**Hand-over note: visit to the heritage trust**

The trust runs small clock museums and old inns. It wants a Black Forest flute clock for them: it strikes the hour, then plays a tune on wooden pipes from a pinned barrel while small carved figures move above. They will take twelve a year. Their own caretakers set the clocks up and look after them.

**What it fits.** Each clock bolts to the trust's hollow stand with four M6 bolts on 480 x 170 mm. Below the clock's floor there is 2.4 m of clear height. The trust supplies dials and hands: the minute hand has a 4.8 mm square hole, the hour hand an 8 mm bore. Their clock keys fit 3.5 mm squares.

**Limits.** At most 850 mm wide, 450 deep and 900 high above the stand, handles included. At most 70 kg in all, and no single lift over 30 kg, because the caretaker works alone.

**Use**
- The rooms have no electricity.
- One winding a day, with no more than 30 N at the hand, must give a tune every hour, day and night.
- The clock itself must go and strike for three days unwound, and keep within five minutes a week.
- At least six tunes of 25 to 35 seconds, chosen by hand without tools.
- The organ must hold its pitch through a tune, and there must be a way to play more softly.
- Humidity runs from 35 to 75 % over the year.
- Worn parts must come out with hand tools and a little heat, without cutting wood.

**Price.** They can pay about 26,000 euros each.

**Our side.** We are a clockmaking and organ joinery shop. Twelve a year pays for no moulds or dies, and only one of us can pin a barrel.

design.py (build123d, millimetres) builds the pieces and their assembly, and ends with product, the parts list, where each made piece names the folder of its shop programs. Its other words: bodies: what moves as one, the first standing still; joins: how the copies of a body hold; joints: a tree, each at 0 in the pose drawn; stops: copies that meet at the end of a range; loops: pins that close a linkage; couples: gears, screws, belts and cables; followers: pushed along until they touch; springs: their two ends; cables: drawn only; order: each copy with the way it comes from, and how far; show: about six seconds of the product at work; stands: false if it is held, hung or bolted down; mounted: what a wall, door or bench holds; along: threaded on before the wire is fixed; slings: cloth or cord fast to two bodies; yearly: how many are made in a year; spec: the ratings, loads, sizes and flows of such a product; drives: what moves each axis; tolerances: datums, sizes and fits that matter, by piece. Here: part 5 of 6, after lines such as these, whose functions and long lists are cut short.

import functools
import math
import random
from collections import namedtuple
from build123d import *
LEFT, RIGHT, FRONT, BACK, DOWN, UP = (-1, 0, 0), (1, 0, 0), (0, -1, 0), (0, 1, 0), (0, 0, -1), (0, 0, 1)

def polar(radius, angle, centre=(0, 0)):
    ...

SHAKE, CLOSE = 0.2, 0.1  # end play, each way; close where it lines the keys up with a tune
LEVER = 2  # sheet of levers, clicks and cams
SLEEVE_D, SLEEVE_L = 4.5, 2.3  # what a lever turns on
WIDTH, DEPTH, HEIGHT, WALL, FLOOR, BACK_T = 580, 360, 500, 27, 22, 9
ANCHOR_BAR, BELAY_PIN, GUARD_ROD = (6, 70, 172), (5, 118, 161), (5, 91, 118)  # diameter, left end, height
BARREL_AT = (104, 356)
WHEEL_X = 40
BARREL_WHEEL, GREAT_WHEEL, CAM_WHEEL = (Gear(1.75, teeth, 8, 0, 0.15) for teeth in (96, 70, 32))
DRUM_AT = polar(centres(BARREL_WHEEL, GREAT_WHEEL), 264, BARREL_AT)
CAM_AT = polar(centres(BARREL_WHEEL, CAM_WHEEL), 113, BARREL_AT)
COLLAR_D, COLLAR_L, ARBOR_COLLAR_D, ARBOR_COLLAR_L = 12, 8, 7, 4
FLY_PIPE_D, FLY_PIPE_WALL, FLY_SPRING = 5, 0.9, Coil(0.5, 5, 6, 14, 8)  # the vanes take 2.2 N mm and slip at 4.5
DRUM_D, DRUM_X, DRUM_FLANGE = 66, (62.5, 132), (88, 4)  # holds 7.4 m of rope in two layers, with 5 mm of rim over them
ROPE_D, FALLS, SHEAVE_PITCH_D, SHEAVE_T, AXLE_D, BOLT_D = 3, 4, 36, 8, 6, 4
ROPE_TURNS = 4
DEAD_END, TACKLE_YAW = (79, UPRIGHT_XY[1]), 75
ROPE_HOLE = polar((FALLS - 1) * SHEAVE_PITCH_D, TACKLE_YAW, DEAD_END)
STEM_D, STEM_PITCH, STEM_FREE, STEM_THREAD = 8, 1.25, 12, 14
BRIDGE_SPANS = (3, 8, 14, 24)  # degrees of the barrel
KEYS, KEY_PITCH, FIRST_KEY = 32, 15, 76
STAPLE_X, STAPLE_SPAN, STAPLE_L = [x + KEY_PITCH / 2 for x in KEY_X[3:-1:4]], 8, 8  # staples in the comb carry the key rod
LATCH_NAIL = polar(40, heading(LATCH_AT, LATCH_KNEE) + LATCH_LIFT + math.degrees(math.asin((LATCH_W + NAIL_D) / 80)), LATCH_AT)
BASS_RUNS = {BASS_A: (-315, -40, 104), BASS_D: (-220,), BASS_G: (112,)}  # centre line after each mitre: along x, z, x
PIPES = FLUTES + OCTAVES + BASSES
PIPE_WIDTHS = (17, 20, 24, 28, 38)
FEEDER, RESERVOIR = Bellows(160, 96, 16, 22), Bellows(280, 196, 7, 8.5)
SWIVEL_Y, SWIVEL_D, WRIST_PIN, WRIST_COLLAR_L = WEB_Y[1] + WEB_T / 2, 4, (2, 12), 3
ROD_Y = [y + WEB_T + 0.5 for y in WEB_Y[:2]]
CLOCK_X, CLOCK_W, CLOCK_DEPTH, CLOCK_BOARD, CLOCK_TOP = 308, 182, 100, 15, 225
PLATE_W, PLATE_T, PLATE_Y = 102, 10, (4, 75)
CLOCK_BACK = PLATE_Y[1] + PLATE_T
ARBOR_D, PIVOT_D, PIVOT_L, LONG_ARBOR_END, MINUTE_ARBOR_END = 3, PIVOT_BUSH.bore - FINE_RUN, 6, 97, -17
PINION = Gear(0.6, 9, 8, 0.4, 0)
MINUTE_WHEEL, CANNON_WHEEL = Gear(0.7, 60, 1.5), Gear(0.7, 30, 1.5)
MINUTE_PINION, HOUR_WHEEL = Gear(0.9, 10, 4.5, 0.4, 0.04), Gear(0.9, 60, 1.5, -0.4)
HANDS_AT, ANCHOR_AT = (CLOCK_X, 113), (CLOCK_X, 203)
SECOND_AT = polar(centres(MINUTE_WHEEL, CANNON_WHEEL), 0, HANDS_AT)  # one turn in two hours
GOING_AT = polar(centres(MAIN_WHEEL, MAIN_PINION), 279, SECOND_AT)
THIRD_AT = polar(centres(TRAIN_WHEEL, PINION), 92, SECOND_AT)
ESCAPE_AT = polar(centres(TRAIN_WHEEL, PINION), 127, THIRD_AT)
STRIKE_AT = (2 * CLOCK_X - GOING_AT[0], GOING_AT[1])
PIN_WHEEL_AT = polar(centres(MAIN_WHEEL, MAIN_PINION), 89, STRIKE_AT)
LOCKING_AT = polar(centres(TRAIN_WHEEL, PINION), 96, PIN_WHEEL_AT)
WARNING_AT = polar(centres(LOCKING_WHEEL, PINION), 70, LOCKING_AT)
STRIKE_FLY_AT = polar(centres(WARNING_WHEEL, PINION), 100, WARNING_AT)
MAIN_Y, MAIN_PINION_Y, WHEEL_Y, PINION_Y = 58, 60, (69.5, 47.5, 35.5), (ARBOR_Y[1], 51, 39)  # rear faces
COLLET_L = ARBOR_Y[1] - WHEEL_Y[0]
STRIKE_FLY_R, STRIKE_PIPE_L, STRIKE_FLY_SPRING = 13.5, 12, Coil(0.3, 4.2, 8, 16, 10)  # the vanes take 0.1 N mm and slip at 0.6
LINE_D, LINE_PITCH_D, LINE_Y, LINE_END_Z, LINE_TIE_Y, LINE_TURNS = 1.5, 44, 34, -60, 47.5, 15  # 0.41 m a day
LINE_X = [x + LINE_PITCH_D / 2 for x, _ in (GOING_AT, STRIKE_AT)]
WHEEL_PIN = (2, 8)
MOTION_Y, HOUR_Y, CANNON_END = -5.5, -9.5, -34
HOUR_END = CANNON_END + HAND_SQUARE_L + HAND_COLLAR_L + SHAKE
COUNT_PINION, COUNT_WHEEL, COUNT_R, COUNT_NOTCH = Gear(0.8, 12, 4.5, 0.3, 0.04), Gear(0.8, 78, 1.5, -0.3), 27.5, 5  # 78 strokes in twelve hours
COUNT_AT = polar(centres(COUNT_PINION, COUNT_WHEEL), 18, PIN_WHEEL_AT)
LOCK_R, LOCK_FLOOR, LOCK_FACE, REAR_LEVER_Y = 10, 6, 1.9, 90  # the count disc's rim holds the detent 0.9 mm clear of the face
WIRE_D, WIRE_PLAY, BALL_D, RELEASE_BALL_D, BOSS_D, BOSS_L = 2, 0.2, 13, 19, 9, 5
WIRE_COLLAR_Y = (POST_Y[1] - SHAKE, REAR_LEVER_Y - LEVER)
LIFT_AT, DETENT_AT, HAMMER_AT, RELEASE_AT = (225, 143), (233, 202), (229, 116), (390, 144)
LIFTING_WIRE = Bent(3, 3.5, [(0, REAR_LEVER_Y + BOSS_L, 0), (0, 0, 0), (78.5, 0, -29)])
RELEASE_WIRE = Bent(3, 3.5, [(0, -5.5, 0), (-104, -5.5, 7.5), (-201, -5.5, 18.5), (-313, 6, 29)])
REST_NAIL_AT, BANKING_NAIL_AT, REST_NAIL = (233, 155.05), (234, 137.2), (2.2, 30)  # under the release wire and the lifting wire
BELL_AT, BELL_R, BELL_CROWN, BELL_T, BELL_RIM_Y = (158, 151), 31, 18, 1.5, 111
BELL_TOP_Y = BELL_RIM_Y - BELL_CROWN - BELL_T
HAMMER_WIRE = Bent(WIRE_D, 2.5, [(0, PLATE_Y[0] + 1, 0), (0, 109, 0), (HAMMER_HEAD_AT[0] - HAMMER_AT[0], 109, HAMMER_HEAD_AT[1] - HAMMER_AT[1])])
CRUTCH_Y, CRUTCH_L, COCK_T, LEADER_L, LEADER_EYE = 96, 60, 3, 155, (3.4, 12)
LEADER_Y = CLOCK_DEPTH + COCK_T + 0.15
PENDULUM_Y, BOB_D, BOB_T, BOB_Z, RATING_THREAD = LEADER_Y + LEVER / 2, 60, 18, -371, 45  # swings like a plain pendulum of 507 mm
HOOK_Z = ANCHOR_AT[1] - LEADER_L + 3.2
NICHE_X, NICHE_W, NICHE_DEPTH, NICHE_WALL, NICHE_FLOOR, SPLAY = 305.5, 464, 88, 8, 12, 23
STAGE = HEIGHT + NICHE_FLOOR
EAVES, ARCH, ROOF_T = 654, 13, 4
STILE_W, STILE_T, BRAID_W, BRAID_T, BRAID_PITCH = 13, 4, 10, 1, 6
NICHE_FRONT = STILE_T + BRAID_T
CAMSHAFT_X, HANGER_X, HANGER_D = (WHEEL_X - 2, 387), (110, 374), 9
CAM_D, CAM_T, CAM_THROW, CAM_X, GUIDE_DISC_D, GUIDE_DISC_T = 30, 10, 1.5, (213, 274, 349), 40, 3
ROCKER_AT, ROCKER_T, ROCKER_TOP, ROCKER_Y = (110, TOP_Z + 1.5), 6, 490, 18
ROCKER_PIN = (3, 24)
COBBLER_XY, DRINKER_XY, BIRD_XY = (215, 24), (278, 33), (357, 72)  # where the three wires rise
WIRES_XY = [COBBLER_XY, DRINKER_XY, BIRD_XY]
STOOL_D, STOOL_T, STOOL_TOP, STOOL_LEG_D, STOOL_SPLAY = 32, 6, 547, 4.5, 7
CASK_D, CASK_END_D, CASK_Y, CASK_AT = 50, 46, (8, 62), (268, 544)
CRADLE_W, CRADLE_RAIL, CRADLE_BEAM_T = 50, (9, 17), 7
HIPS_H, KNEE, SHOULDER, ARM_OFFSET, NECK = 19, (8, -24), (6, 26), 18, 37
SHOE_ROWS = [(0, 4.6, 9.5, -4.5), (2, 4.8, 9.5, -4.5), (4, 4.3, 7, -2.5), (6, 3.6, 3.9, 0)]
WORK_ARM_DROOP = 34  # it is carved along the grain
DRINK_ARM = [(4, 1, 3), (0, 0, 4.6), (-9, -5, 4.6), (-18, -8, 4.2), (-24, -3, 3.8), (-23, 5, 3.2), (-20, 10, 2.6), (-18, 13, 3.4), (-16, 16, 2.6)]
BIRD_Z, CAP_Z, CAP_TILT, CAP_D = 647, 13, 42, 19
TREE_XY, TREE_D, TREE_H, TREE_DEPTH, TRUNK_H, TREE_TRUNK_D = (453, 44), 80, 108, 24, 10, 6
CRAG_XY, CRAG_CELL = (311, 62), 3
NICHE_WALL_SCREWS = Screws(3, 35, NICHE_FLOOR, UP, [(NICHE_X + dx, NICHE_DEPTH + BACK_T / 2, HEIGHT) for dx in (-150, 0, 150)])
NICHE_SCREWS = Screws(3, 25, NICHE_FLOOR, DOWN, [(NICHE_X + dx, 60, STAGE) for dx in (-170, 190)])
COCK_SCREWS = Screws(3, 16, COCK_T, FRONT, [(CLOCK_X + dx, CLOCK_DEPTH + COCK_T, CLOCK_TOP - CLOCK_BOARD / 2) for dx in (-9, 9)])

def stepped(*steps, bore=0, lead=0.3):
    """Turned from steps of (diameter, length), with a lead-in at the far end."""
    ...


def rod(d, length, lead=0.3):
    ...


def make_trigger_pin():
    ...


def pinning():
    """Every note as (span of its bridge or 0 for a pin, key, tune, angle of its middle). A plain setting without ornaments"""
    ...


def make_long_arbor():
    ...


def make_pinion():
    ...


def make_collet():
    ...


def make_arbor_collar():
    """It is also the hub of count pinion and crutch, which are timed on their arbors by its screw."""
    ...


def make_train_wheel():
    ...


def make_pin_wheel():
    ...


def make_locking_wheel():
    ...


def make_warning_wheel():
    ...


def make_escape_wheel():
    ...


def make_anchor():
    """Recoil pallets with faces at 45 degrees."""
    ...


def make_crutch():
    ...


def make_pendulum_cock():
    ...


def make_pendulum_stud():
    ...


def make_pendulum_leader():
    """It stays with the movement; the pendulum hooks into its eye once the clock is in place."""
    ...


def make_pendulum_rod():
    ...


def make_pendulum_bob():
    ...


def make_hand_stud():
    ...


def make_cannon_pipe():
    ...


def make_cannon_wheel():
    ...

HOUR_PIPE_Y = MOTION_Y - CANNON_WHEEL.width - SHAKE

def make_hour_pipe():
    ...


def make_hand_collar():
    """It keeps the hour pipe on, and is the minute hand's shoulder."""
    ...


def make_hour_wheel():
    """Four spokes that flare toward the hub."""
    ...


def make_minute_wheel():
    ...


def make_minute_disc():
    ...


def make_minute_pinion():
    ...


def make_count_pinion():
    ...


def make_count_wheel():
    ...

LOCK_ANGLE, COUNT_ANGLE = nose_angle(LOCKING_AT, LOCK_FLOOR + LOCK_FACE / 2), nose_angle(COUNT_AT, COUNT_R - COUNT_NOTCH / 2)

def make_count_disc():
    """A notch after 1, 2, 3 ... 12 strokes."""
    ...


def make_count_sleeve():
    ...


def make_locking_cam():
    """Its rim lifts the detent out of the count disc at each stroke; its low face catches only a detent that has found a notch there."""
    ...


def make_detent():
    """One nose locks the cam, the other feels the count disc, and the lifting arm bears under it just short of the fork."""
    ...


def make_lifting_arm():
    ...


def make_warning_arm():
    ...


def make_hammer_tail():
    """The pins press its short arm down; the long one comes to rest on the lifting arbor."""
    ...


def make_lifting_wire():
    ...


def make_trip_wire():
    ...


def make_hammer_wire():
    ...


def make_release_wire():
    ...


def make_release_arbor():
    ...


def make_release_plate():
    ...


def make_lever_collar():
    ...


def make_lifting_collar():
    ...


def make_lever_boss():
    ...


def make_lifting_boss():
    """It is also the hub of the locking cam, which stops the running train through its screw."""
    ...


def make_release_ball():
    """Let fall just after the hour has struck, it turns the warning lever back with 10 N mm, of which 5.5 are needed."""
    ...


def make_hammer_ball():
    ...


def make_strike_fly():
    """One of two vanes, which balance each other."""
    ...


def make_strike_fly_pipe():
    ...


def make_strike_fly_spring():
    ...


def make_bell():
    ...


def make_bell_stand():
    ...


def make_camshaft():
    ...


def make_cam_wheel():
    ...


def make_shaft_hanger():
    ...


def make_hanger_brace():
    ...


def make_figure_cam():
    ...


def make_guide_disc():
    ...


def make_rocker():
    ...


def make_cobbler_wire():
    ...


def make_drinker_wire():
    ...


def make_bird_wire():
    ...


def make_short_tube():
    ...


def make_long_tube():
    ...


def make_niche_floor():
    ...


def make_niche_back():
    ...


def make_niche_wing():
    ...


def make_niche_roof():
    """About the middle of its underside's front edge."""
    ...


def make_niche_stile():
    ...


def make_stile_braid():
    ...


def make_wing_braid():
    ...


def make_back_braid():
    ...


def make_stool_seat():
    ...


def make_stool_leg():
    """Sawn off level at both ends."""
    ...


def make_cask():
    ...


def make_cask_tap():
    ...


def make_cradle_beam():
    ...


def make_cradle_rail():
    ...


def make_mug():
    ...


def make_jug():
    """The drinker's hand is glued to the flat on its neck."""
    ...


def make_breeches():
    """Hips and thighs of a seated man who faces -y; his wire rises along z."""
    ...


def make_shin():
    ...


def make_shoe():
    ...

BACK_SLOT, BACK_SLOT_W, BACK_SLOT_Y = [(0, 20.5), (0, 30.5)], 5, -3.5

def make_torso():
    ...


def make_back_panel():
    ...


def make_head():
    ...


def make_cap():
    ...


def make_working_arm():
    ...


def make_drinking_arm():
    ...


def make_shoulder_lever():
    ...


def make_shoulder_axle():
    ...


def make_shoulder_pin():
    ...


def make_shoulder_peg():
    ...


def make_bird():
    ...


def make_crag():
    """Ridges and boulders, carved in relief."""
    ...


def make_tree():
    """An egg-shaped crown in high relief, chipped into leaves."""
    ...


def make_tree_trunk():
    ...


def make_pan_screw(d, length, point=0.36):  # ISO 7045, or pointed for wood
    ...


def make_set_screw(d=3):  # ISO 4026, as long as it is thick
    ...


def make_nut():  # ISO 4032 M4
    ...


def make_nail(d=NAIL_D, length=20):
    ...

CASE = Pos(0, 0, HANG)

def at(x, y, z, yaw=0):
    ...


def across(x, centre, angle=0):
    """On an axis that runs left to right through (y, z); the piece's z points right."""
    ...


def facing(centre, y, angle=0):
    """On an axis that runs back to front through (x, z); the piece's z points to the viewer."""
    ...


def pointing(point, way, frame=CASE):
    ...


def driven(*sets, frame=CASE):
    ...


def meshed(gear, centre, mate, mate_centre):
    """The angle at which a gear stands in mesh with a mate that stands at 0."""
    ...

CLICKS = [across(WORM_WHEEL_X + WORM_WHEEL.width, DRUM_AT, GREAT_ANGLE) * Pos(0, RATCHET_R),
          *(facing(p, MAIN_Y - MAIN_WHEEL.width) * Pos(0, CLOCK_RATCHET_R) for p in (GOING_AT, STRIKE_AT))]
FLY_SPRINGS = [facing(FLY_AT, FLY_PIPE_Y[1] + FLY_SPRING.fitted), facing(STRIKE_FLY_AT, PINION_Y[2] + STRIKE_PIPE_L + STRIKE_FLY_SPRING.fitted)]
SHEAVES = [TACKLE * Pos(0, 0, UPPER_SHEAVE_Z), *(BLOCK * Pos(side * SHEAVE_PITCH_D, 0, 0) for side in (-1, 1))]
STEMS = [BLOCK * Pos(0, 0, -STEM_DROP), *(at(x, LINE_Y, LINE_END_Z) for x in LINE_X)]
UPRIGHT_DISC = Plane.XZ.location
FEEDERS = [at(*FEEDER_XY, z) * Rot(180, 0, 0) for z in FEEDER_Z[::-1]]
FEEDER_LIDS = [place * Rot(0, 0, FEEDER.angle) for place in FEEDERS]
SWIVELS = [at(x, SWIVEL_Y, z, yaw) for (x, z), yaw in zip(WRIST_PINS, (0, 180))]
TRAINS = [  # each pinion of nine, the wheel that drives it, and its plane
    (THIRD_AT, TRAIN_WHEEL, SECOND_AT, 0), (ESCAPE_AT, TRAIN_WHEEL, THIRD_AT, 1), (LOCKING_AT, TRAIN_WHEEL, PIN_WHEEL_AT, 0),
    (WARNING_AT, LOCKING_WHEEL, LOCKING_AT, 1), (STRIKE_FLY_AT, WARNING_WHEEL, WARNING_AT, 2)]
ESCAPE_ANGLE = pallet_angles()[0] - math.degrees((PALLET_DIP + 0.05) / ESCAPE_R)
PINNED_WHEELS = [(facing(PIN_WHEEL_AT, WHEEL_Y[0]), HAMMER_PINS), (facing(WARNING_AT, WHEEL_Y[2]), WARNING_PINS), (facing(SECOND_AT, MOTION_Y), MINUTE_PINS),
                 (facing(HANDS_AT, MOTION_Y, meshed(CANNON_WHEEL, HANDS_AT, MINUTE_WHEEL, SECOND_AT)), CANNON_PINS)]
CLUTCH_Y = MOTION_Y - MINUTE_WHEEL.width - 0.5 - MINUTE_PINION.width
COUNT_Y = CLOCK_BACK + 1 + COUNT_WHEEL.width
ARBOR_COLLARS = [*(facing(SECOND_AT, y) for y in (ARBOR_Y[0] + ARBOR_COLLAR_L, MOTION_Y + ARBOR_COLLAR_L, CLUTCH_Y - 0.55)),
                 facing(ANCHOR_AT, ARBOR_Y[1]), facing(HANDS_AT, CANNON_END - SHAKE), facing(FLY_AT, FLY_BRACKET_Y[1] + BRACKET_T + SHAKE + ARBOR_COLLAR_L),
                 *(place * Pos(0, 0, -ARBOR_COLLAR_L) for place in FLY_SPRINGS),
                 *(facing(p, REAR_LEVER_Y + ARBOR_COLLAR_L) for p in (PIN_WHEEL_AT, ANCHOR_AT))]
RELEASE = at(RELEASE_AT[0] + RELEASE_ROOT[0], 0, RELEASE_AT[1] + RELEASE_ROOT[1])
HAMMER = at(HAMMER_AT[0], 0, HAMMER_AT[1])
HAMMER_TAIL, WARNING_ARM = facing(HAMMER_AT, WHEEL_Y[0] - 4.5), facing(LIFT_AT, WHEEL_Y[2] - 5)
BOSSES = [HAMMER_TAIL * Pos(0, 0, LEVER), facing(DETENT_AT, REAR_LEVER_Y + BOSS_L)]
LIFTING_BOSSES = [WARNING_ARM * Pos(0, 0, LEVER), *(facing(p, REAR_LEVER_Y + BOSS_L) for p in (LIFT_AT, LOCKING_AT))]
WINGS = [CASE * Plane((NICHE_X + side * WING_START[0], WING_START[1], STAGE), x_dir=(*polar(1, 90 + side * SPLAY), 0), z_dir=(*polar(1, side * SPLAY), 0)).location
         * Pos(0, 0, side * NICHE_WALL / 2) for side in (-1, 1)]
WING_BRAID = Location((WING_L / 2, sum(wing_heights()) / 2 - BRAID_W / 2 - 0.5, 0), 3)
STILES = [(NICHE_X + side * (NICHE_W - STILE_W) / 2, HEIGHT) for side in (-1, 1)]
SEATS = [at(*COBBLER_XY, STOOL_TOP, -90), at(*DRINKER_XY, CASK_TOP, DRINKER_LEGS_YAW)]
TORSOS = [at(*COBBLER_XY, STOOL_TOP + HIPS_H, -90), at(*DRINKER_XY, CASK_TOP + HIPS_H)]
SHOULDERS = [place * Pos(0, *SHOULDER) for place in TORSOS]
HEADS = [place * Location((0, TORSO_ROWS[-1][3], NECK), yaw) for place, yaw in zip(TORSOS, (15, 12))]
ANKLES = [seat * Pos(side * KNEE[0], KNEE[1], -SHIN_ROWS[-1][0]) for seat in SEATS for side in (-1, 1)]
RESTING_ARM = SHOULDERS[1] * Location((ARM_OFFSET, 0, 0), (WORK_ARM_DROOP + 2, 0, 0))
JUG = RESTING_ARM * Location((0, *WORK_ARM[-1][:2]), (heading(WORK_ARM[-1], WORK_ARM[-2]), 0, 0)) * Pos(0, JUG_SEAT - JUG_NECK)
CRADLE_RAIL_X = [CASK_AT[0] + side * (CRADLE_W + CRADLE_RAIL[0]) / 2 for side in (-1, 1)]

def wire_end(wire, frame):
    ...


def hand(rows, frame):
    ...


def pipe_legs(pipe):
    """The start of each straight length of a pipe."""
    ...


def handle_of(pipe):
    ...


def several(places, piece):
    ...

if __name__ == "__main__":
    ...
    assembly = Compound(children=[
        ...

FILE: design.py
        *several([facing(p, LONG_ARBOR_END) for p in (PIN_WHEEL_AT, LOCKING_AT, ANCHOR_AT)], make_long_arbor()),  # Long arbor
        *several([facing(p, PINION_Y[plane], meshed(PINION, p, mate, q)) for p, mate, q, plane in TRAINS], make_pinion()),  # Pinion
        *several([facing(p, y + COLLET_L) for train in ((SECOND_AT, THIRD_AT, ESCAPE_AT), (PIN_WHEEL_AT, LOCKING_AT, WARNING_AT)) for p, y in zip(train, WHEEL_Y)], make_collet()),  # Collet
        *several([facing(SECOND_AT, WHEEL_Y[0]), facing(THIRD_AT, WHEEL_Y[1])], make_train_wheel()),  # Train wheel
        facing(ESCAPE_AT, WHEEL_Y[2], ESCAPE_ANGLE) * make_escape_wheel(),  # Escape wheel-1
        facing(ANCHOR_AT, WHEEL_Y[2] + 1) * make_anchor(),  # Anchor-1
        facing(ANCHOR_AT, CRUTCH_Y) * make_crutch(),  # Crutch-1
        facing((CLOCK_X, ANCHOR_AT[1] - CRUTCH_L), CRUTCH_Y - LEVER + 14) * rod(WHEEL_PIN[0], 14, 0.2),  # Crutch pin-1
        *several(ARBOR_COLLARS, make_arbor_collar()),  # Arbor collar
        *several([pointing((ARBOR_D / 2 + 2, 0, ARBOR_COLLAR_L / 2), RIGHT, place) for place in ARBOR_COLLARS], make_set_screw(2)),  # Collar screw
        CASE * make_pendulum_cock(),  # Pendulum cock-1
        *driven(COCK_SCREWS),  # Cock screw
        facing(ANCHOR_AT, CLOCK_DEPTH + COCK_T + SLEEVE_L + 1.5) * make_pendulum_stud(),  # Pendulum stud-1
        facing(ANCHOR_AT, LEADER_Y + LEVER) * make_pendulum_leader(),  # Pendulum leader-1
        at(CLOCK_X, PENDULUM_Y, HOOK_Z) * make_pendulum_rod(),  # Pendulum rod-1
        facing((CLOCK_X, BOB_Z), PENDULUM_Y) * make_pendulum_bob(),  # Pendulum bob-1
        pointing((CLOCK_X, PENDULUM_Y, BOB_Z - BOB_D / 2), DOWN) * stepped((6, 3.9), (12, 3), bore=3, lead=0),  # Rating nut-1
        PINNED_WHEELS[0][0] * make_pin_wheel(),  # Pin wheel-1
        facing(LOCKING_AT, WHEEL_Y[1]) * make_locking_wheel(),  # Locking wheel-1
        PINNED_WHEELS[1][0] * make_warning_wheel(),  # Warning wheel-1
        facing(STRIKE_FLY_AT, PINION_Y[2] + STRIKE_PIPE_L) * make_strike_fly_pipe(),  # Strike fly pipe-1
        FLY_SPRINGS[1] * make_strike_fly_spring(),  # Strike fly spring-1
        *several([at(STRIKE_FLY_AT[0], PINION_Y[2], STRIKE_FLY_AT[1]) * Rot(0, a, 0) * Pos(0, 0, FLY_PIPE_D / 2) for a in (0, 180)], make_strike_fly()),  # Strike fly
        PINNED_WHEELS[2][0] * make_minute_wheel(),  # Minute wheel-1
        PINNED_WHEELS[3][0] * make_cannon_wheel(),  # Cannon wheel-1
        *several([place * Pos(*p, (MINUTE_WHEEL.width - WHEEL_PIN[1]) * (k > 1)) for k, (place, pins) in enumerate(PINNED_WHEELS) for p in pins], rod(*WHEEL_PIN, 0.2)),  # Wheel pin
        facing(SECOND_AT, MOTION_Y - MINUTE_WHEEL.width) * make_minute_disc(),  # Minute disc-1
        facing(SECOND_AT, CLUTCH_Y + MINUTE_PINION.width, meshed(MINUTE_PINION, SECOND_AT, HOUR_WHEEL, HANDS_AT)) * make_minute_pinion(),  # Minute pinion-1
        facing(HANDS_AT, PLATE_Y[0] + PLATE_T) * make_hand_stud(),  # Hand stud-1
        facing(HANDS_AT, PLATE_Y[0] - SHAKE) * make_cannon_pipe(),  # Cannon pipe-1
        facing(HANDS_AT, HOUR_PIPE_Y) * make_hour_pipe(),  # Hour pipe-1
        facing(HANDS_AT, HOUR_END - SHAKE) * make_hand_collar(),  # Hand collar-1
        facing(HANDS_AT, HOUR_Y, 3 * 360 / HOUR_WHEEL.teeth) * make_hour_wheel(),  # Hour wheel-1
        facing(PIN_WHEEL_AT, REAR_LEVER_Y, meshed(COUNT_PINION, PIN_WHEEL_AT, COUNT_WHEEL, COUNT_AT)) * make_count_pinion(),  # Count pinion-1
        facing(COUNT_AT, COUNT_Y) * make_count_wheel(),  # Count wheel-1
        facing(COUNT_AT, COUNT_Y + LEVER, COUNT_ANGLE) * make_count_disc(),  # Count disc-1
        pointing((COUNT_AT[0], CLOCK_BACK, COUNT_AT[1]), BACK) * make_count_sleeve(),  # Count sleeve-1
        pointing((COUNT_AT[0], COUNT_Y + LEVER + 0.15, COUNT_AT[1]), BACK) * make_pan_screw(2.9, 16, 2.3),  # Count screw-1
        facing(LOCKING_AT, REAR_LEVER_Y, LOCK_ANGLE) * make_locking_cam(),  # Locking cam-1
        facing(DETENT_AT, REAR_LEVER_Y) * make_detent(),  # Detent-1
        at(DETENT_AT[0], 0, DETENT_AT[1]) * make_trip_wire(),  # Trip wire-1
        at(LIFT_AT[0], 0, LIFT_AT[1]) * make_lifting_wire(),  # Lifting wire-1
        facing(LIFT_AT, REAR_LEVER_Y) * make_lifting_arm(),  # Lifting arm-1
        WARNING_ARM * make_warning_arm(),  # Warning arm-1
        HAMMER * make_hammer_wire(),  # Hammer wire-1
        HAMMER_TAIL * make_hammer_tail(),  # Hammer tail-1
        facing(RELEASE_AT, REAR_LEVER_Y) * make_release_arbor(),  # Release arbor-1
        facing(RELEASE_AT, -LEVER) * make_release_plate(),  # Release plate-1
        RELEASE * make_release_wire(),  # Release wire-1
        wire_end(HAMMER_WIRE, HAMMER) * make_hammer_ball(),  # Hammer ball-1
        wire_end(RELEASE_WIRE, RELEASE) * make_release_ball(),  # Release ball-1
        wire_end(RELEASE_WIRE, RELEASE) * make_trigger_pin(),  # Trigger pin-1
        *several(BOSSES, make_lever_boss()),  # Lever boss
        *several(LIFTING_BOSSES, make_lifting_boss()),  # Lifting boss
        *several([pointing((-d / 2 - 3, 0, BOSS_L / 2), LEFT, place) for d, places in ((WIRE_D, BOSSES), (LIFTING_WIRE.d, LIFTING_BOSSES)) for place in places], make_set_screw()),  # Set screw
        *several([facing(LIFT_AT, y) for y in WIRE_COLLAR_Y], make_lifting_collar()),  # Lifting collar
        *several([facing(p, y) for p in (HAMMER_AT, DETENT_AT, RELEASE_AT) for y in WIRE_COLLAR_Y]
                 + [pointing((0, ROD_Y[0] - SWIVEL_Y - SHAKE, 0), FRONT, place) for place in SWIVELS], make_lever_collar()),  # Lever collar
        facing(REST_NAIL_AT, -11) * make_nail(*REST_NAIL),  # Rest nail-1
        *several([facing(BANKING_NAIL_AT, -3), across(WIDTH + 4, LATCH_NAIL)], make_nail()),  # Banking nail
        pointing((BELL_AT[0], BELL_TOP_Y, BELL_AT[1]), BACK) * make_bell(),  # Bell-1
        at(BELL_AT[0], 0, 0) * make_bell_stand(),  # Bell stand-1
        *several([facing(BELL_AT, BELL_TOP_Y + BELL_T + 3.2), facing(BELL_AT, BELL_TOP_Y)], make_nut()),  # Bell nut

        across(CAMSHAFT_X[0], CAM_AT) * make_camshaft(),  # Camshaft-1
        across(WHEEL_X, CAM_AT, meshed(CAM_WHEEL, CAM_AT, BARREL_WHEEL, BARREL_AT)) * make_cam_wheel(),  # Cam wheel-1
        *several([at(x, *CAM_AT) for x in HANGER_X], make_shaft_hanger()),  # Shaft hanger
        facing((HANGER_X[1] + HANGER_D / 2, 0), CAM_AT[0] + LEVER / 2) * make_hanger_brace(),  # Hanger brace-1
        *several([across(x, CAM_AT, 180 * k) for k, x in enumerate(CAM_X)], make_figure_cam()),  # Figure cam
        across(CAM_X[1] + CAM_T, CAM_AT) * make_guide_disc(),  # Guide disc-1
        *several([across(x - ROCKER_T / 2, ROCKER_AT) for x, _ in WIRES_XY], make_rocker()),  # Rocker
        *several([across(x - ROCKER_PIN[1] / 2, ROCKER_AT) for x, _ in WIRES_XY], rod(*ROCKER_PIN)),  # Rocker pin
        at(*COBBLER_XY, ROCKER_TOP) * make_cobbler_wire(),  # Cobbler wire-1
        at(*DRINKER_XY, ROCKER_TOP) * make_drinker_wire(),  # Drinker wire-1
        at(*BIRD_XY, ROCKER_TOP) * make_bird_wire(),  # Bird wire-1
        at(*COBBLER_XY, HEIGHT) * make_short_tube(),  # Short tube-1
        *several([at(*p, HEIGHT) for p in WIRES_XY[1:]], make_long_tube()),  # Long tube

        CASE * make_niche_floor(),  # Niche floor-1
        CASE * make_niche_back(),  # Niche back-1
        *several(WINGS, make_niche_wing()),  # Niche wing
        at(NICHE_X, 0, EAVES + ARCH) * make_niche_roof(),  # Niche roof-1
        *driven(NICHE_WALL_SCREWS),  # Niche wall screw
        *driven(NICHE_SCREWS),  # Niche screw
        *several([facing(p, NICHE_FRONT, 90) for p in STILES], make_niche_stile()),  # Niche stile

        *several([facing((x, (HEIGHT + EAVES) / 2), BRAID_T, 90) for x, _ in STILES], make_stile_braid()),  # Stile braid
        *several([place * WING_BRAID * Pos(0, 0, z) for place, z in zip(WINGS, (NICHE_WALL / 2, -NICHE_WALL / 2 - BRAID_T))], make_wing_braid()),  # Wing braid
        facing((NICHE_X, EAVES + ARCH - BRAID_W / 2 - 0.5), NICHE_DEPTH) * make_back_braid(),  # Back braid-1
        at(*COBBLER_XY, STOOL_TOP - STOOL_T) * make_stool_seat(),  # Stool seat-1
        *several([at(*COBBLER_XY, (STAGE + STOOL_TOP - STOOL_T) / 2, a) * Location((14, 0, 0), (0, -STOOL_SPLAY, 0)) for a in (35, 145, 215, 325)], make_stool_leg()),  # Stool leg
        facing(CASK_AT, sum(CASK_Y) / 2) * make_cask(),  # Cask-1
        at(CASK_AT[0], CASK_Y[0] + 2, CASK_AT[1] - 14) * make_cask_tap(),  # Cask tap-1
        *several([facing((CASK_AT[0], STAGE), y) for y in (CASK_Y[0] + CRADLE_BEAM_T, CASK_Y[1])], make_cradle_beam()),  # Cradle beam
        *several([facing((x, STAGE), CASK_Y[1]) for x in CRADLE_RAIL_X], make_cradle_rail()),  # Cradle rail
        *several([*(at(x, CASK_Y[0] + 0.5, STAGE + CRADLE_RAIL[1]) for x in CRADLE_RAIL_X), hand(DRINK_ARM, SHOULDERS[1] * Pos(-ARM_OFFSET, 0))], make_mug()),  # Mug
        *several(SEATS, make_breeches()),  # Breeches
        JUG * make_jug(),  # Jug-1
        *several(ANKLES, make_shin()),  # Shin
        *several([place * Pos(0, 0, -SHOE_ROWS[-1][0]) for place in ANKLES], make_shoe()),  # Shoe
        *several(TORSOS, make_torso()),  # Torso
        *several([place * Pos(0, 13) * UPRIGHT_DISC for place in TORSOS], make_back_panel()),  # Back panel
        *several(HEADS, make_head()),  # Head
        *several([place * Location((0, 0, CAP_Z), (-CAP_TILT, 0, 0)) for place in HEADS], make_cap()),  # Cap
        *several([*(SHOULDERS[0] * Location((side * ARM_OFFSET, 0, 0), (WORK_ARM_DROOP, 0, 0)) for side in (-1, 1)), RESTING_ARM], make_working_arm()),  # Working arm
        SHOULDERS[1] * Pos(-ARM_OFFSET, 0) * make_drinking_arm(),  # Drinking arm-1
        *several([place * Pos(SHAKE - BACK_SLOT_W / 2, 0) * Plane.YZ.location for place in SHOULDERS], make_shoulder_lever()),  # Shoulder lever
        pointing((-ARM_OFFSET - 4, 0, 0), RIGHT, SHOULDERS[0]) * make_shoulder_axle(),  # Shoulder axle-1
        pointing((-ARM_OFFSET - 4, 0, 0), RIGHT, SHOULDERS[1]) * make_shoulder_pin(),  # Shoulder pin-1
        pointing((6, 0, 0), RIGHT, SHOULDERS[1]) * make_shoulder_peg(),  # Shoulder peg-1
        at(*BIRD_XY, BIRD_Z, -90) * make_bird(),  # Bird-1
        facing((CRAG_XY[0], STAGE), CRAG_XY[1]) * make_crag(),  # Crag-1
        facing((TREE_XY[0], STAGE + TRUNK_H), TREE_XY[1] + TREE_TRUNK_D) * make_tree(),  # Tree-1
        at(*TREE_XY, HEIGHT) * make_tree_trunk(),  # Tree trunk-1
    ])


# ======== The product

def of(piece, *numbers):
    return [f"{piece}-{n}" for n in numbers or (1,)]


def run(piece, first, last):
    return of(piece, *range(first, last + 1))


def named(copies):
    """Copies from a list, or from names between commas; a name without a number is the first copy."""
    return [c if c.rpartition("-")[2].isdigit() or c[0] == "@" else c + "-1" for c in (copies.split(", ") if isinstance(copies, str) else copies)]


def point(place, *offset):
    return list((place * Pos(*offset)).position)


def direction(place, way=UP):
    return list((place * Pos(way)).position - place.position)


def made(material, finish, names, **more):
    return {name: {"folder": name.lower().replace(" ", "_"), "material": material, "finish": finish, **more} for name in (names.split(", ") if isinstance(names, str) else names)}


def thread(male, d, start, way, length):
    return [{"male": male, "d": d, "pitch": STEM_PITCH, "from": list(start), "to": list(Vector(start) + Vector(way) * length)}]


def bought(part, names, **more):
    return {name: {"bought": part, **more} for name in names.split(", ")}


def joined(how, one, others):
    return [[a, b, how] for a in named(one) for b in named(others)]


def put(copies, way, travel=60):
    return {"put": named(copies), "from": list(way), "travel": travel}


def first(copies):
    return {"put": named(copies)}


def steer(copies, *moves):
    return {"put": named(copies), "path": moves}


def group(name, *steps):
    return {"group": name, "steps": steps}


def hinge(name, place, on="case", **more):
    """About the z of a place; it moves the body of its own name."""
    return {"name": name, "type": "hinge", "on": on, "moves": name, "at": point(place), "axis": direction(place), **more}


def slide(name, place, travel, **more):
    return {**hinge(name, place), "type": "slide", "range": travel, **more}


def geared(follows, drive, gear, driver, between):
    return {"follows": follows, "drive": drive, "ratio": -driver.teeth / gear.teeth, "between": named(between)}


def follower(joint, between, toward=-1):
    return {"joint": joint, "between": named(between), "toward": toward}


def stop(joint, value, between):
    return {"joint": joint, "at": value, "between": named(between)}


def wrap(body, place, radius, start, end, shift=0):
    """A line's way round the z of a place, from one angle to another."""
    steps, sense = round(abs(end - start) / 90), math.copysign(90, end - start)
    return [[body, point(place, *polar(radius, start + k * sense), shift * k / steps), direction(place, (*polar(1, start + (k + 1) * sense), 0))] for k in range(steps + 1)]


def rope():
    hauling = [*wrap("case", across(ROPE_HOLE[0] + (ROPE_TURNS + 1) * ROPE_D, DRUM_AT), ROPE_RADIUS, 360 * ROPE_TURNS, 0, -(ROPE_TURNS + 1) * ROPE_D),
               ["case", point(at(*ROPE_HOLE, 0)), DOWN]]
    falls = [spot for body, k, turn in (("music weight", 2, -180), ("case", 0, 180), ("music weight", 1, -180))
             for spot in wrap(body, SHEAVES[k] * UPRIGHT_DISC, SHEAVE_PITCH_D / 2, 0, turn)]
    standing = [*(["case", point(at(*DEAD_END, z)), UP] for z in (0, ANCHOR_BAR[2] - 24)),
                *wrap("case", across(DEAD_END[0], (DEAD_END[1], ANCHOR_BAR[2])), (ANCHOR_BAR[0] + ROPE_D) / 2, 0, 720, 2 * ROPE_D + 0.5)]
    return hauling + falls + standing


def gut_line(k):
    """From its barrel through the floor, and tied to the weight's eye."""
    return [*wrap("case", facing((GOING_AT, STRIKE_AT)[k - 1], LINE_TIE_Y), LINE_PITCH_D / 2, 360 * LINE_TURNS, 0, LINE_TURNS * LINE_D),
            ["case", point(at(LINE_X[k - 1], LINE_Y, 0)), DOWN], [f"clock weight {k}", point(STEMS[k], 0, 0, 6), DOWN]]


def pipe_copies(pipe):
    """A pipe's body, front, cap and foot, its stopper with leather and handle, and its mitred lengths."""
    before = PIPES[:PIPES.index(pipe) + 1]
    size, width = sum(p.length == pipe.length for p in before), sum(p.width == pipe.width for p in before)
    return (f"Pipe body {pipe.length}-{size}", f"Pipe front {pipe.length}-{size}", f"Pipe cap {pipe.width}-{width}", f"Pipe foot-{len(before)}",
            f"Stopper {pipe.width}-{width}", f"Stopper leather {pipe.width}-{width}", f"{handle_of(pipe)}-{sum(handle_of(p) == handle_of(pipe) for p in before)}",
            [f"Pipe run {abs(length)}-1" for length in BASS_RUNS.get(pipe, ())])


def pipe_joins(pipe):
    body, front, cap, foot, stopper, leather, handle, runs = pipe_copies(pipe)
    return [*joined("glue", body, [front, cap, foot]), [foot, "Toe board-1", "press"], *([a, b, "glue"] for a, b in zip([body, *runs], runs)),
            *joined("glue", stopper, [leather, handle]), [leather, [body, *runs][-1], "press"]]


def pipe_groups(pipe):
    body, front, cap, foot, stopper, leather, handle, runs = pipe_copies(pipe)
    number, ways = PIPES.index(pipe) + 1, [direction(place) for place, _ in pipe_legs(pipe)]
    return [group(f"stopper {number}", first(stopper), put([leather, handle], ways[-1], 20)),
            group(f"pipe {number}", first(body), put([front, cap], FRONT), put(foot, DOWN), *(put(copy, way) for copy, way in zip(runs, ways[1:])), put(f"@stopper {number}", ways[-1], 90))]


def barrel_copies(k):
    return [*(f"{piece}-{k}" for piece in ("Winding arbor", "Clock ratchet", "Line barrel", "Winding sleeve")), *of("Ratchet screw", 2 * k + 2, 2 * k + 3)]


def click_steps(k):
    return [put(of(piece, k), direction(CLICKS[k - 1])) for piece in ("Click post", "Pivot sleeve", "Click", "Pivot screw", "Click spring")]


def collars(*numbers):
    return of("Arbor collar", *numbers) + of("Collar screw", *numbers)


def set_collars(*numbers):
    return of("Set collar", *numbers) + of("Set screw", *numbers)


def line_barrel_groups(k):
    arbor, ratchet_wheel, drum, sleeve, *screws = barrel_copies(k)
    return [group(f"main wheel {k}", first(of("Main wheel", k)), *click_steps(k + 1)),
            group(f"line barrel {k}", first(arbor), put(ratchet_wheel, BACK), put(drum, FRONT, 90), put(screws, BACK), put(f"@main wheel {k}", BACK), put(sleeve, BACK))]


def feeder_groups(k):
    return [group(f"feeder lid {k}", first(of("Feeder lid", k)), put(of("Feeder arm", k), FRONT), put(of("Arm screw", 2 * k - 1, 2 * k), direction(FEEDER_LIDS[k - 1], FRONT)),
                  put(of("Valve flap", k), BACK), put(of("Swivel", k), UP), put(of("Wrist collar", 2 * k - 1), DOWN), put(of("Wrist collar", 2 * k), UP)),
            group(f"feeder {k}", first(of("Feeder base", k)), put(f"@feeder lid {k}", FRONT), put(of("Feeder hinge", k), UP, 110), put(of("Feeder gusset", k), direction(FEEDERS[0] * Rot(0, 0, FEEDER.angle / 2), RIGHT), 180),
                  put(of("Feeder rib", 4 * k - 3, 4 * k - 2), UP), put(of("Feeder rib", 4 * k - 1, 4 * k), DOWN), put(of("Feeder end rib", 2 * k - 1, 2 * k), RIGHT))]


def figure_steps(k):
    """Legs are glued under the breeches before a man is set on his tube."""
    return [put(f"@legs {k}", UP, 100), put(f"@body {k}", UP, 100)]


KEY_NUMBERS = range(1, KEYS + 1)
NOTE_NAMES = dict(zip((0, *BRIDGE_SPANS), ("Barrel pin", "Short bridge", "Medium bridge", "Long bridge", "Drone bridge")))
NOTES = [(f"{name}-{n}", note) for length, name in NOTE_NAMES.items() for n, note in enumerate((note for note in pinning() if note[0] == length), 1)]
SET_LEVERS = {"Hammer tail": "Lever boss-1", "Warning arm": "Lifting boss-1", "Lifting arm": "Lifting boss-2", "Detent": "Lever boss-2"}
TIMED = {"Count pinion": 9, "Crutch": 10}  # each with the number of its hub among the arbor collars
HUBBED = {"Stop arm-1": 1, "Cam wheel-1": 2, "Figure cam-1": 7, "Guide disc-1": 8, "Figure cam-3": 9}  # and among the set collars
FIGURE_WIRES = ("Cobbler wire", "Drinker wire", "Bird wire")
ROPE_RADIUS = (DRUM_D + ROPE_D) / 2
LEFTWARD = Rot(180, 0, 0)
CASE_STAIN, DARK_STAIN, IRON, NICHE_RED, HIDE = "#7a4520 paint", "#4a2a18 paint", "blackened steel", "#7c1c0c paint", "#d2c092 leather"

product = {
    "name": "Black Forest flute clock with moving figures",
    "yearly": 12,
    "stands": False,
    "mounted": ["Floor-1"],
    "pieces": {
        **made("pine", CASE_STAIN, "Left side, Right side, Left lid side, Right lid side, Top board, Niche floor, Cover plug"),
        **made("pine", "teak", "Floor, Rail, Cover cleat"),
        **made("pine", DARK_STAIN, "Shelf"),
        **made("plywood", DARK_STAIN, "Back board, Spring rail, Middle board, Reservoir base, Guard rim"),
        **made("plywood", "plywood", "Barrel end, Feeder rib, Feeder end rib, Reservoir rib, Pipe rack"),
        **made("spruce", "#8f8c5a paint", "Barrel"),
        **made("spruce", "teak", "Pallet box, Toe board, Wind trunk"),
        **made("plywood", "teak", "Channel board, Table"),
        **made("spruce", DARK_STAIN, "Feeder base, Feeder lid, Reservoir lid"),
        **made("spruce", "spruce", "Pallet, Relief pallet"),
        **made("beech", "teak", "Front plate, Back plate, Left post, Right post, Drum, Key bar, Barrel runner"),
        **made("plywood", DARK_STAIN, "Clock bottom, Clock top"),  # they space the plates, and keep the arbors' end shake in every season
        **made("beech", DARK_STAIN, "Rocker, Feeder arm, Sheave cleat, Bung"),
        **made("beech", "beech", "Sticker guide, Line barrel, Rope sheave, Pipe foot, Stopper handle, Short stopper handle, Bass stopper handle, Pendulum bob, Rack post"),
        **made("walnut", "walnut", "Register slider"),
        **made("maple", "#8a7a60 paint", "Key"),
        **made("cherry", "cherry", [f"Pipe {part} {pipe.length}" for part in ("body", "front") for pipe in PIPES]),
        **made("cherry", "cherry", [f"Pipe run {abs(length)}" for runs in BASS_RUNS.values() for length in runs]),
        **made("cherry", "cherry", [f"{part} {width}" for part in ("Pipe cap", "Stopper") for width in PIPE_WIDTHS]),
        **made("plywood", NICHE_RED, "Niche back, Niche roof"),
        **made("pine", NICHE_RED, "Niche wing"),
        **made("pine", "#a8803c paint", "Niche stile"),
        **made("card", "gold", "Stile braid, Wing braid, Back braid"),
        **made("maple", "#c8963c paint", "Torso, Back panel, Working arm, Drinking arm, Shin, Mug"),
        **made("maple", "#c88c64 paint", "Head"),
        **made("maple", "#30261e paint", "Breeches, Shoe, Cap"),
        **made("maple", "#5a4630 paint", "Stool seat, Stool leg, Cask, Cradle beam, Cradle rail, Tree trunk, Bird, Jug"),
        **made("maple", "#553a1e paint", "Crag"),
        **made("maple", "#45440f paint", "Tree"),
        **made("leather", HIDE, "Pallet leather, Feeder gusset, Reservoir gusset, Feeder hinge, Reservoir hinge, Valve flap, Trunk gasket, Bung gasket"),
        **made("leather", HIDE, [f"Stopper leather {width}" for width in PIPE_WIDTHS]),
        **made("felt", "dark red felt", "Key felt"),
        **made("mild steel S235", "steel", "Upright, Bearing bar, Guard rod, Key tip, Key rod, Camshaft, Crank handle, Roller stud, Fly shaft, "
               "Lifting wire, Trip wire, Hammer wire, Fork wire, Release wire, Release arbor, Pendulum rod, Bell stand, Swivel, Detent, Lifting arm, Warning arm, Hammer tail"),
        **made("mild steel S235", IRON, "Barrel wheel, Drum ratchet, Crank socket, Crank arm, Outer web, Middle web, Stop arm, Stop lever, Stop cam, Block cheek, Fly vane, "
               "Knife guard, Left key cheek, Right key cheek, Frame latch, Shaft hanger, Figure cam, Guide disc, Minute disc, Hand stud, Cobbler wire, Drinker wire, Bird wire, "
               "Shoulder axle, Shoulder pin, Shoulder peg, Tune knife, Cask tap, Guard knob, Tune knob, Knife knob, Warning lever, Pivot bracket, Hanger brace"),
        **made("mild steel S235", "#3a3026 paint", "Cover plate"),
        **made("steel C45", IRON, "Drum arbor, Barrel arbor, Barrel hub, Winding arbor, Click, Trigger pin, Thrust bracket"),
        **made("steel C45", "steel", "Worm, Train arbor, Long arbor, Minute arbor, Pinion, Main pinion, Minute pinion, Count pinion, Anchor, Locking cam, "
               "Anchor bar, Worm shaft, Crank pin, Fly arbor, Fly pinion, Pendulum stud"),
        **made("free-cutting steel 11SMnPb30", IRON, "Set collar, Cover knob, Lift knob, Frame pivot, Sliding pivot, Guard spacer, Arbor collar, Hour pipe, Hand collar, Winding sleeve, Release ball"),
        **made("mild steel S235", "steel", "Weight stem", threads=thread(True, STEM_D, (0, 0, -STEM_FREE - STEM_THREAD), UP, STEM_THREAD + 2)),
        **made("mild steel S235", IRON, "Clock weight, Music weight", threads=thread(False, STEM_D, (0, 0, 0), DOWN, STEM_THREAD + 2)),
        **made("brass C260", "#3c2e1c paint", "Great wheel, Worm wheel, Cam wheel, Shaft bracket, Pump rod, Fly bracket, Fly wheel"),
        **made("brass C260", "bronze", "Medium bridge, Long bridge, Drone bridge"),
        **made("brass C260", "brass", "Belaying pin, Sticker, Guide post, Main wheel, Clock ratchet, Train wheel, Pin wheel, Locking wheel, Warning wheel, "
               "Escape wheel, Minute wheel, Cannon wheel, Hour wheel, Count wheel, Count disc, Crutch, Pendulum cock, Pendulum leader, Release plate, Strike fly, Shoulder lever, "
               "Bell, Short tube, Long tube, Fly pipe, Strike fly pipe"),
        **made("brass C360", "brass", "Wall bush, Arbor bush, Pivot bush, Train bush, Winding bush, Great wheel hub, Pivot sleeve, Stop lever sleeve, Knife sleeve, Count sleeve, "
               "Rope roller, Sheave sleeve, Lever boss, Lifting boss, Wrist collar, Collet, Cannon pipe, Lever collar, Lifting collar, Hammer ball, Stop boss"),
        **made("phosphor bronze", "bronze", "Pallet spring", flexible=True),
        **made("spring steel", "steel", "Click spring, Pressure spring, Relief spring", flexible=True),
        **made("spring steel", "steel", "Fly spring, Strike fly spring"),
        **bought("WOOD 3x16", "Cover screw, Cock screw, Bung screw", finish=IRON),
        **bought("WOOD 3x25", "Ratchet screw, Cheek screw, Arm screw, Niche screw, Toe screw"),
        **bought("WOOD 3x35", "Back screw, Clock screw, Chest screw, Niche wall screw, Relief screw"),
        **bought("WOOD 4x50", "Middle screw, Cleat screw"),
        **bought("ISO10642 M4x35", "Iron screw, Bracket screw"),
        **bought("ISO10642 M4x20", "Bar screw"),
        **bought("ISO7045 M3x5", "Pivot screw"),
        **bought("ISO4026 M3x3", "Set screw"),
        **bought("ISO4026 M2x2", "Collar screw"),
        **bought("TAPPING 2.9x25", "Stop screw", finish=IRON),
        **bought("TAPPING 2.9x16", "Lever screw, Count screw", finish=IRON),
        **bought("ISO7045 M4x20", "Block screw"),
        **bought("ISO10511 M4", "Block nut"),
        **bought("DIN137 M3", "Wave washer"),
        **bought("DIN6799 9", "Hub clip"),
        **bought("DIN466 M3", "Rating nut"),
        **bought("ISO4032 M4", "Bell nut"),
        **bought("ISO2338 2x6", "Click post, Lifting pin"),
        **bought("ISO2338 2x8", "Wheel pin"),
        **bought("ISO2338 2x14", "Crutch pin"),
        **bought("ISO2338 3x16", "Cross pin"),
        **bought("ISO2338 3x24", "Rocker pin"),
        **bought("ISO2338 4x14", "Block pin"),
        **bought("ISO2338 6x40", "Cleat axle"),
        **bought("ISO2338 2x12", "Wrist pin"),
        **bought("ISO2338 4x60", "Drum pin"),
        **bought("ISO2338 6x40", "Drive pin"),
        **bought("wood dowel 8 x 30, beech, plain", "Dowel", material="beech", finish="beech", grams=1.06),
        **bought("slotted spring pin 3 x 16 (ISO 8752)", "Socket pin", material="spring steel", finish=IRON, grams=0.6),
        **bought("steel nail 2.2 x 30, round head 4.4", "Rest nail", material="steel", finish=IRON, grams=0.95),
        **bought("brass wire staple 1 x 9 x 8", "Rod staple", material="brass", finish="brass", grams=0.15),
        **bought("headless brass nail 1 x 7", "Barrel pin", material="brass", finish="bronze", grams=0.047),
        **bought("brass wire staple 1 x 5 x 7", "Short bridge", material="brass", finish="bronze", grams=0.11),
        **bought("brass nail 1.6 x 20, round head 3.2", "Edge nail, Guide nail, Banking nail, Spring nail", material="brass", finish="brass", grams=0.36),
    },
    "bodies": {
        "case": ["Floor-1"],
        "barrel wheel": named("Barrel hub, Hub clip, Barrel wheel, Stop cam, Drive pin"),
        "barrel": named("Barrel, Barrel end-1, Barrel end-2, Guard rim, Barrel arbor, Tune knob, Set screw-11") + [copy for copy, _ in NOTES],
        "great wheel": named("Great wheel hub, Great wheel, Worm wheel, Cross pin-1, Cross pin-2, Pivot sleeve, Pivot screw, Click spring, Click post"),
        "drum": named("Drum arbor, Drum, Drum ratchet, Drum pin, Crank socket, Crank arm, Crank handle, Socket pin") + run("Ratchet screw", 1, 3),
        **{f"click {k}": of("Click", k) for k in (1, 2, 3)},
        "worm": named("Worm shaft, Worm, Fly shaft, Middle web, Stop arm, Fly wheel") + of("Outer web", 1, 2) + of("Crank pin", 1, 2) + set_collars(1),
        "fly": named("Fly arbor, Fly pinion, Fly spring") + collars(6, 7),
        "vanes": named("Fly pipe, Fly vane-1, Fly vane-2"),
        **{f"pump rod {k}": of("Pump rod", k) for k in (1, 2)},
        **{f"feeder {k}": [f"{piece}-{k}" for piece in ("Feeder lid", "Feeder arm", "Valve flap")] + of("Arm screw", 2 * k - 1, 2 * k) for k in (1, 2)},
        **{f"swivel {k}": named(f"Swivel-{k}, Wrist pin-{k}, Lever collar-{k + 6}") + of("Wrist collar", 2 * k - 1, 2 * k) for k in (1, 2)},
        "reservoir": named("Reservoir lid, Valve flap-5, Relief spring"),
        "relief": of("Relief pallet"),
        "stop lever": named("Stop lever, Stop boss-1"),
        "warning lever": named("Warning lever, Fork wire, Stop boss-2, Lifting pin"),
        "rope roller": of("Rope roller"),
        "music weight": named("Music weight, Weight stem, Block pin") + [copy for piece in ("Block cheek", "Sheave sleeve", "Block screw", "Block nut") for copy in of(piece, 1, 2)],
        **{f"clock weight {k}": of("Clock weight", k) + of("Weight stem", k + 1) for k in (1, 2)},
        **{f"sheave {k}": of("Rope sheave", k) for k in (1, 2, 3)},
        "tune knife": named("Tune knife, Knife knob"),
        "frame latch": of("Frame latch"),
        "key frame": named("Key bar, Key felt, Left key cheek, Right key cheek, Key rod, Lift knob") + run("Cheek screw", 1, 4) + run("Rod staple", 1, len(STAPLE_X)),
        **{f"key {k}": of("Key", k) + of("Key tip", k) for k in KEY_NUMBERS},
        **{f"sticker {k}": of("Sticker", k) for k in KEY_NUMBERS},
        **{f"pallet {k}": of("Pallet", k) for k in KEY_NUMBERS},
        "register": of("Register slider"),
        "going wheel": named("Main wheel-1, Pivot sleeve-2, Pivot screw-2, Click spring-2, Click post-2"),
        "strike wheel": named("Main wheel-2, Pivot sleeve-3, Pivot screw-3, Click spring-3, Click post-3"),
        **{f"line barrel {k}": barrel_copies(k) for k in (1, 2)},
        "second wheel": named("Minute arbor, Main pinion-1, Collet-1, Train wheel-1, Wave washer-2") + collars(1, 2, 3),
        "third wheel": named("Train arbor-1, Pinion-1, Collet-2, Train wheel-2"),
        "escape wheel": named("Train arbor-2, Pinion-2, Collet-3, Escape wheel"),
        "anchor": named("Long arbor-3, Anchor, Crutch, Crutch pin") + collars(4, 10),
        "pendulum": named("Pendulum leader, Pendulum rod, Pendulum bob, Rating nut"),
        "minute wheel": named("Minute wheel, Minute disc, Minute pinion, Wheel pin-14, Wheel pin-15"),
        "cannon": named("Cannon pipe, Cannon wheel, Wheel pin-16, Hand collar"),
        "hour wheel": named("Hour pipe, Hour wheel"),
        "pin wheel": named("Long arbor-1, Main pinion-2, Collet-4, Pin wheel, Count pinion") + run("Wheel pin", 1, 12) + collars(9),
        "locking wheel": named("Long arbor-2, Pinion-3, Collet-5, Locking wheel, Locking cam, Lifting boss-3, Set screw-16"),
        "warning wheel": named("Train arbor-3, Pinion-4, Collet-6, Warning wheel, Wheel pin-13"),
        "strike fly": named("Train arbor-4, Pinion-5, Strike fly spring") + collars(8),
        "strike vanes": named("Strike fly pipe, Strike fly-1, Strike fly-2"),
        "count wheel": named("Count wheel, Count disc"),
        "hammer": named("Hammer wire, Hammer tail, Hammer ball, Lever boss-1, Set screw-12") + of("Lever collar", 1, 2),
        "lifting piece": named("Lifting wire, Lifting arm, Warning arm, Lifting boss-1, Lifting boss-2, Set screw-14, Set screw-15") + of("Lifting collar", 1, 2),
        "detent": named("Trip wire, Detent, Lever boss-2, Set screw-13") + of("Lever collar", 3, 4),
        "release lever": named("Release arbor, Release plate, Release wire, Release ball, Trigger pin") + of("Lever collar", 5, 6),
        "camshaft": named("Camshaft, Cam wheel, Guide disc") + run("Figure cam", 1, 3) + set_collars(2, 3, 4, 7, 8, 9),
        **{f"rocker {k}": of("Rocker", k) for k in (1, 2, 3)},
        "cobbler wire": of("Cobbler wire"),
        "drinker wire": of("Drinker wire"),
        "bird wire": named("Bird wire, Bird"),
        "cobbler arms": named("Shoulder axle, Shoulder lever-1, Working arm-1, Working arm-2"),
        "drinker arm": named("Shoulder pin, Shoulder lever-2, Drinking arm, Mug-3"),
    },
    # Glue is hot hide glue, and on metal shellac, which lets go when warmed; solder is silver solder on the upright and wherever a weight's torque passes, and soft solder elsewhere.
    "joins": [
        *joined("glue", "Floor, Left side", run("Dowel", 1, 3)), *joined("glue", "Floor, Right side", run("Dowel", 4, 6)),
        *joined("glue", "Top board", run("Dowel", 7, 12)), *joined("glue", "Left lid side", of("Dowel", 7, 8)), *joined("glue", "Right lid side", of("Dowel", 10, 11)),
        *joined("glue", "Left side", of("Dowel", 13, 14)), *joined("glue", "Right side", of("Dowel", 15, 16)),
        *joined("rests", "Left lid side", "Left side"), *joined("rests", "Right lid side", "Right side"),
        *joined("glue", "Left side, Right side", "Floor, Rail, Shelf"), *joined("glue", "Shelf", "Rail, Middle board, Pallet box"),
        *joined("solder", "Upright", "Anchor bar, Belaying pin, Guard rod"), *joined("solder", "Guard rod", "Guard knob"),
        *joined("press", "Left side", of("Wall bush", 1, 2)), *joined("press", "Bearing bar", "Arbor bush-1"), *joined("solder", "Bearing bar", "Roller stud"), *joined("glue", "Floor", "Bell stand"),
        *joined("press", "Drum pin", "Drum arbor"), *joined("glue", "Drum pin", "Drum"), *joined("press", "Socket pin", "Crank socket, Drum arbor"),
        *joined("solder", "Crank arm", "Crank socket, Crank handle"),
        *joined("press", "Great wheel hub, Cross pin-1, Cross pin-2", "Great wheel, Worm wheel"),
        *([f"{piece}-{k}", copy, how] for k, copy in enumerate(named("Worm wheel, Main wheel-1, Main wheel-2"), 1) for piece, how in (("Click spring", "solder"), ("Click post", "press"))),
        *([copy, f"Set collar-{k}", "solder"] for copy, k in HUBBED.items()), *([f"{piece}-1", f"Arbor collar-{k}", "solder"] for piece, k in TIMED.items()),
        *joined("solder", "Worm shaft", "Worm, Outer web-1"), *joined("solder", "Crank pin-1", "Outer web-1, Middle web"),
        *joined("solder", "Crank pin-2", "Outer web-2, Middle web"), *joined("solder", "Fly shaft", "Outer web-2, Fly wheel"),
        *joined("solder", "Fly pipe", of("Fly vane", 1, 2)), *joined("solder", "Fly arbor", "Fly pinion"),
        *joined("solder", "Stop lever", "Stop boss-1"), *joined("solder", "Warning lever", "Stop boss-2, Fork wire"), *joined("press", "Warning lever", "Lifting pin"),
        *joined("glue", "Cleat axle", of("Sheave cleat", 1, 2)), *joined("press", "Block pin", "Block cheek-1, Block cheek-2, Weight stem"),
        *joined("solder", "Barrel hub", "Stop cam"), *joined("press", "Barrel wheel", "Barrel hub, Drive pin"),
        *joined("glue", "Barrel, Barrel arbor", of("Barrel end", 1, 2)), *joined("glue", "Barrel", "Guard rim"), *joined("glue", "Shelf", of("Barrel runner", 1, 2)),
        *([copy, "Barrel-1", "press"] for copy, note in NOTES if note[0] in BRIDGE_SPANS[1:]),
        *joined("glue", "Cover plug", "Arbor bush-2, Cover knob"), *joined("solder", "Tune knife", "Knife knob"),
        *joined("glue", "Key bar", "Key felt"), *joined("press", "Key rod", "Left key cheek, Right key cheek"), *joined("press", "Lift knob", "Right key cheek"),
        *joined("glue", "Frame pivot", "Right side"),
        *([f"Key-{k}", f"Key tip-{k}", "glue"] for k in KEY_NUMBERS),
        *(join for k in KEY_NUMBERS for join in joined("glue", of("Pallet leather", k), ["Channel board", f"Pallet-{k}"])),
        *joined("glue", "Channel board, Sticker guide", run("Guide post", 1, 3)),
        *joined("glue", "Channel board", "Pallet box, Table"), *joined("glue", "Toe board, Pipe rack", run("Rack post", 1, 4)),
        *(join for pipe in PIPES for join in pipe_joins(pipe)),
        *joined("glue", "Middle board", "Feeder base-1, Feeder base-2, Reservoir base, Wind trunk"), *joined("glue", "Wind trunk, Shelf", "Trunk gasket"), *joined("glue", "Bung", "Bung gasket"),
        *(join for k in (1, 2) for join in [
            *joined("glue", f"Feeder hinge-{k}, Feeder gusset-{k}", f"Feeder base-{k}, Feeder lid-{k}"), *joined("glue", of("Feeder gusset", k), run("Feeder rib", 4 * k - 3, 4 * k) + of("Feeder end rib", 2 * k - 1, 2 * k)),
            *joined("glue", of("Feeder lid", k), of("Valve flap", k)), *joined("press", of("Swivel", k), of("Wrist pin", k) + of("Wrist collar", 2 * k - 1, 2 * k)),
            *joined("solder", of("Wrist pin", k), of("Lever collar", k + 6)),
            *joined("press", of("Winding arbor", k), f"Clock ratchet-{k}, Winding sleeve-{k}")]),
        *joined("glue", "Reservoir hinge, Reservoir gusset", "Reservoir base, Reservoir lid"), *joined("glue", "Reservoir gusset", run("Reservoir rib", 1, 4)),
        *joined("glue", "Reservoir base", of("Valve flap", 3, 4)), *joined("glue", "Reservoir lid, Relief pallet", "Valve flap-5"),
        *joined("press", "Front plate", [*run("Pivot bush", 1, 7), "Train bush-1", *of("Winding bush", 1, 2), "Hand stud"]),
        *joined("press", "Back plate", run("Pivot bush", 8, 12) + run("Train bush", 2, 4) + of("Winding bush", 3, 4)),
        *joined("solder", "Minute arbor", "Main pinion-1, Collet-1"),
        *joined("solder", "Train arbor-1", "Pinion-1, Collet-2"), *joined("solder", "Train arbor-2", "Pinion-2, Collet-3"),
        *joined("solder", "Long arbor-1", "Main pinion-2, Collet-4"), *joined("solder", "Long arbor-2", "Pinion-3, Collet-5"),
        *joined("solder", "Train arbor-3", "Pinion-4, Collet-6"), *joined("solder", "Train arbor-4", "Pinion-5"), *joined("solder", "Strike fly pipe", of("Strike fly", 1, 2)),
        *([f"Collet-{k}", copy, "press"] for k, copy in enumerate(named("Train wheel-1, Train wheel-2, Escape wheel, Pin wheel, Locking wheel, Warning wheel"), 1)),
        *joined("solder", "Long arbor-3", "Anchor"), *joined("press", "Crutch", "Crutch pin"),
        *joined("press", "Pendulum cock", "Pendulum stud"), *joined("linked", "Pendulum rod", "Pendulum leader"), *joined("rests", "Pendulum bob", "Rating nut"),
        *joined("press", "Pin wheel", run("Wheel pin", 1, 12)), *joined("press", "Warning wheel", "Wheel pin-13"), *joined("press", "Minute wheel", of("Wheel pin", 14, 15)),
        *joined("press", "Cannon wheel", "Wheel pin-16"), *joined("solder", "Cannon wheel", "Cannon pipe"), *joined("solder", "Hour wheel", "Hour pipe"), *joined("glue", "Hand collar", "Cannon pipe"),
        *joined("solder", "Minute disc", "Minute wheel, Minute pinion"), *joined("solder", "Count wheel", "Count disc"),
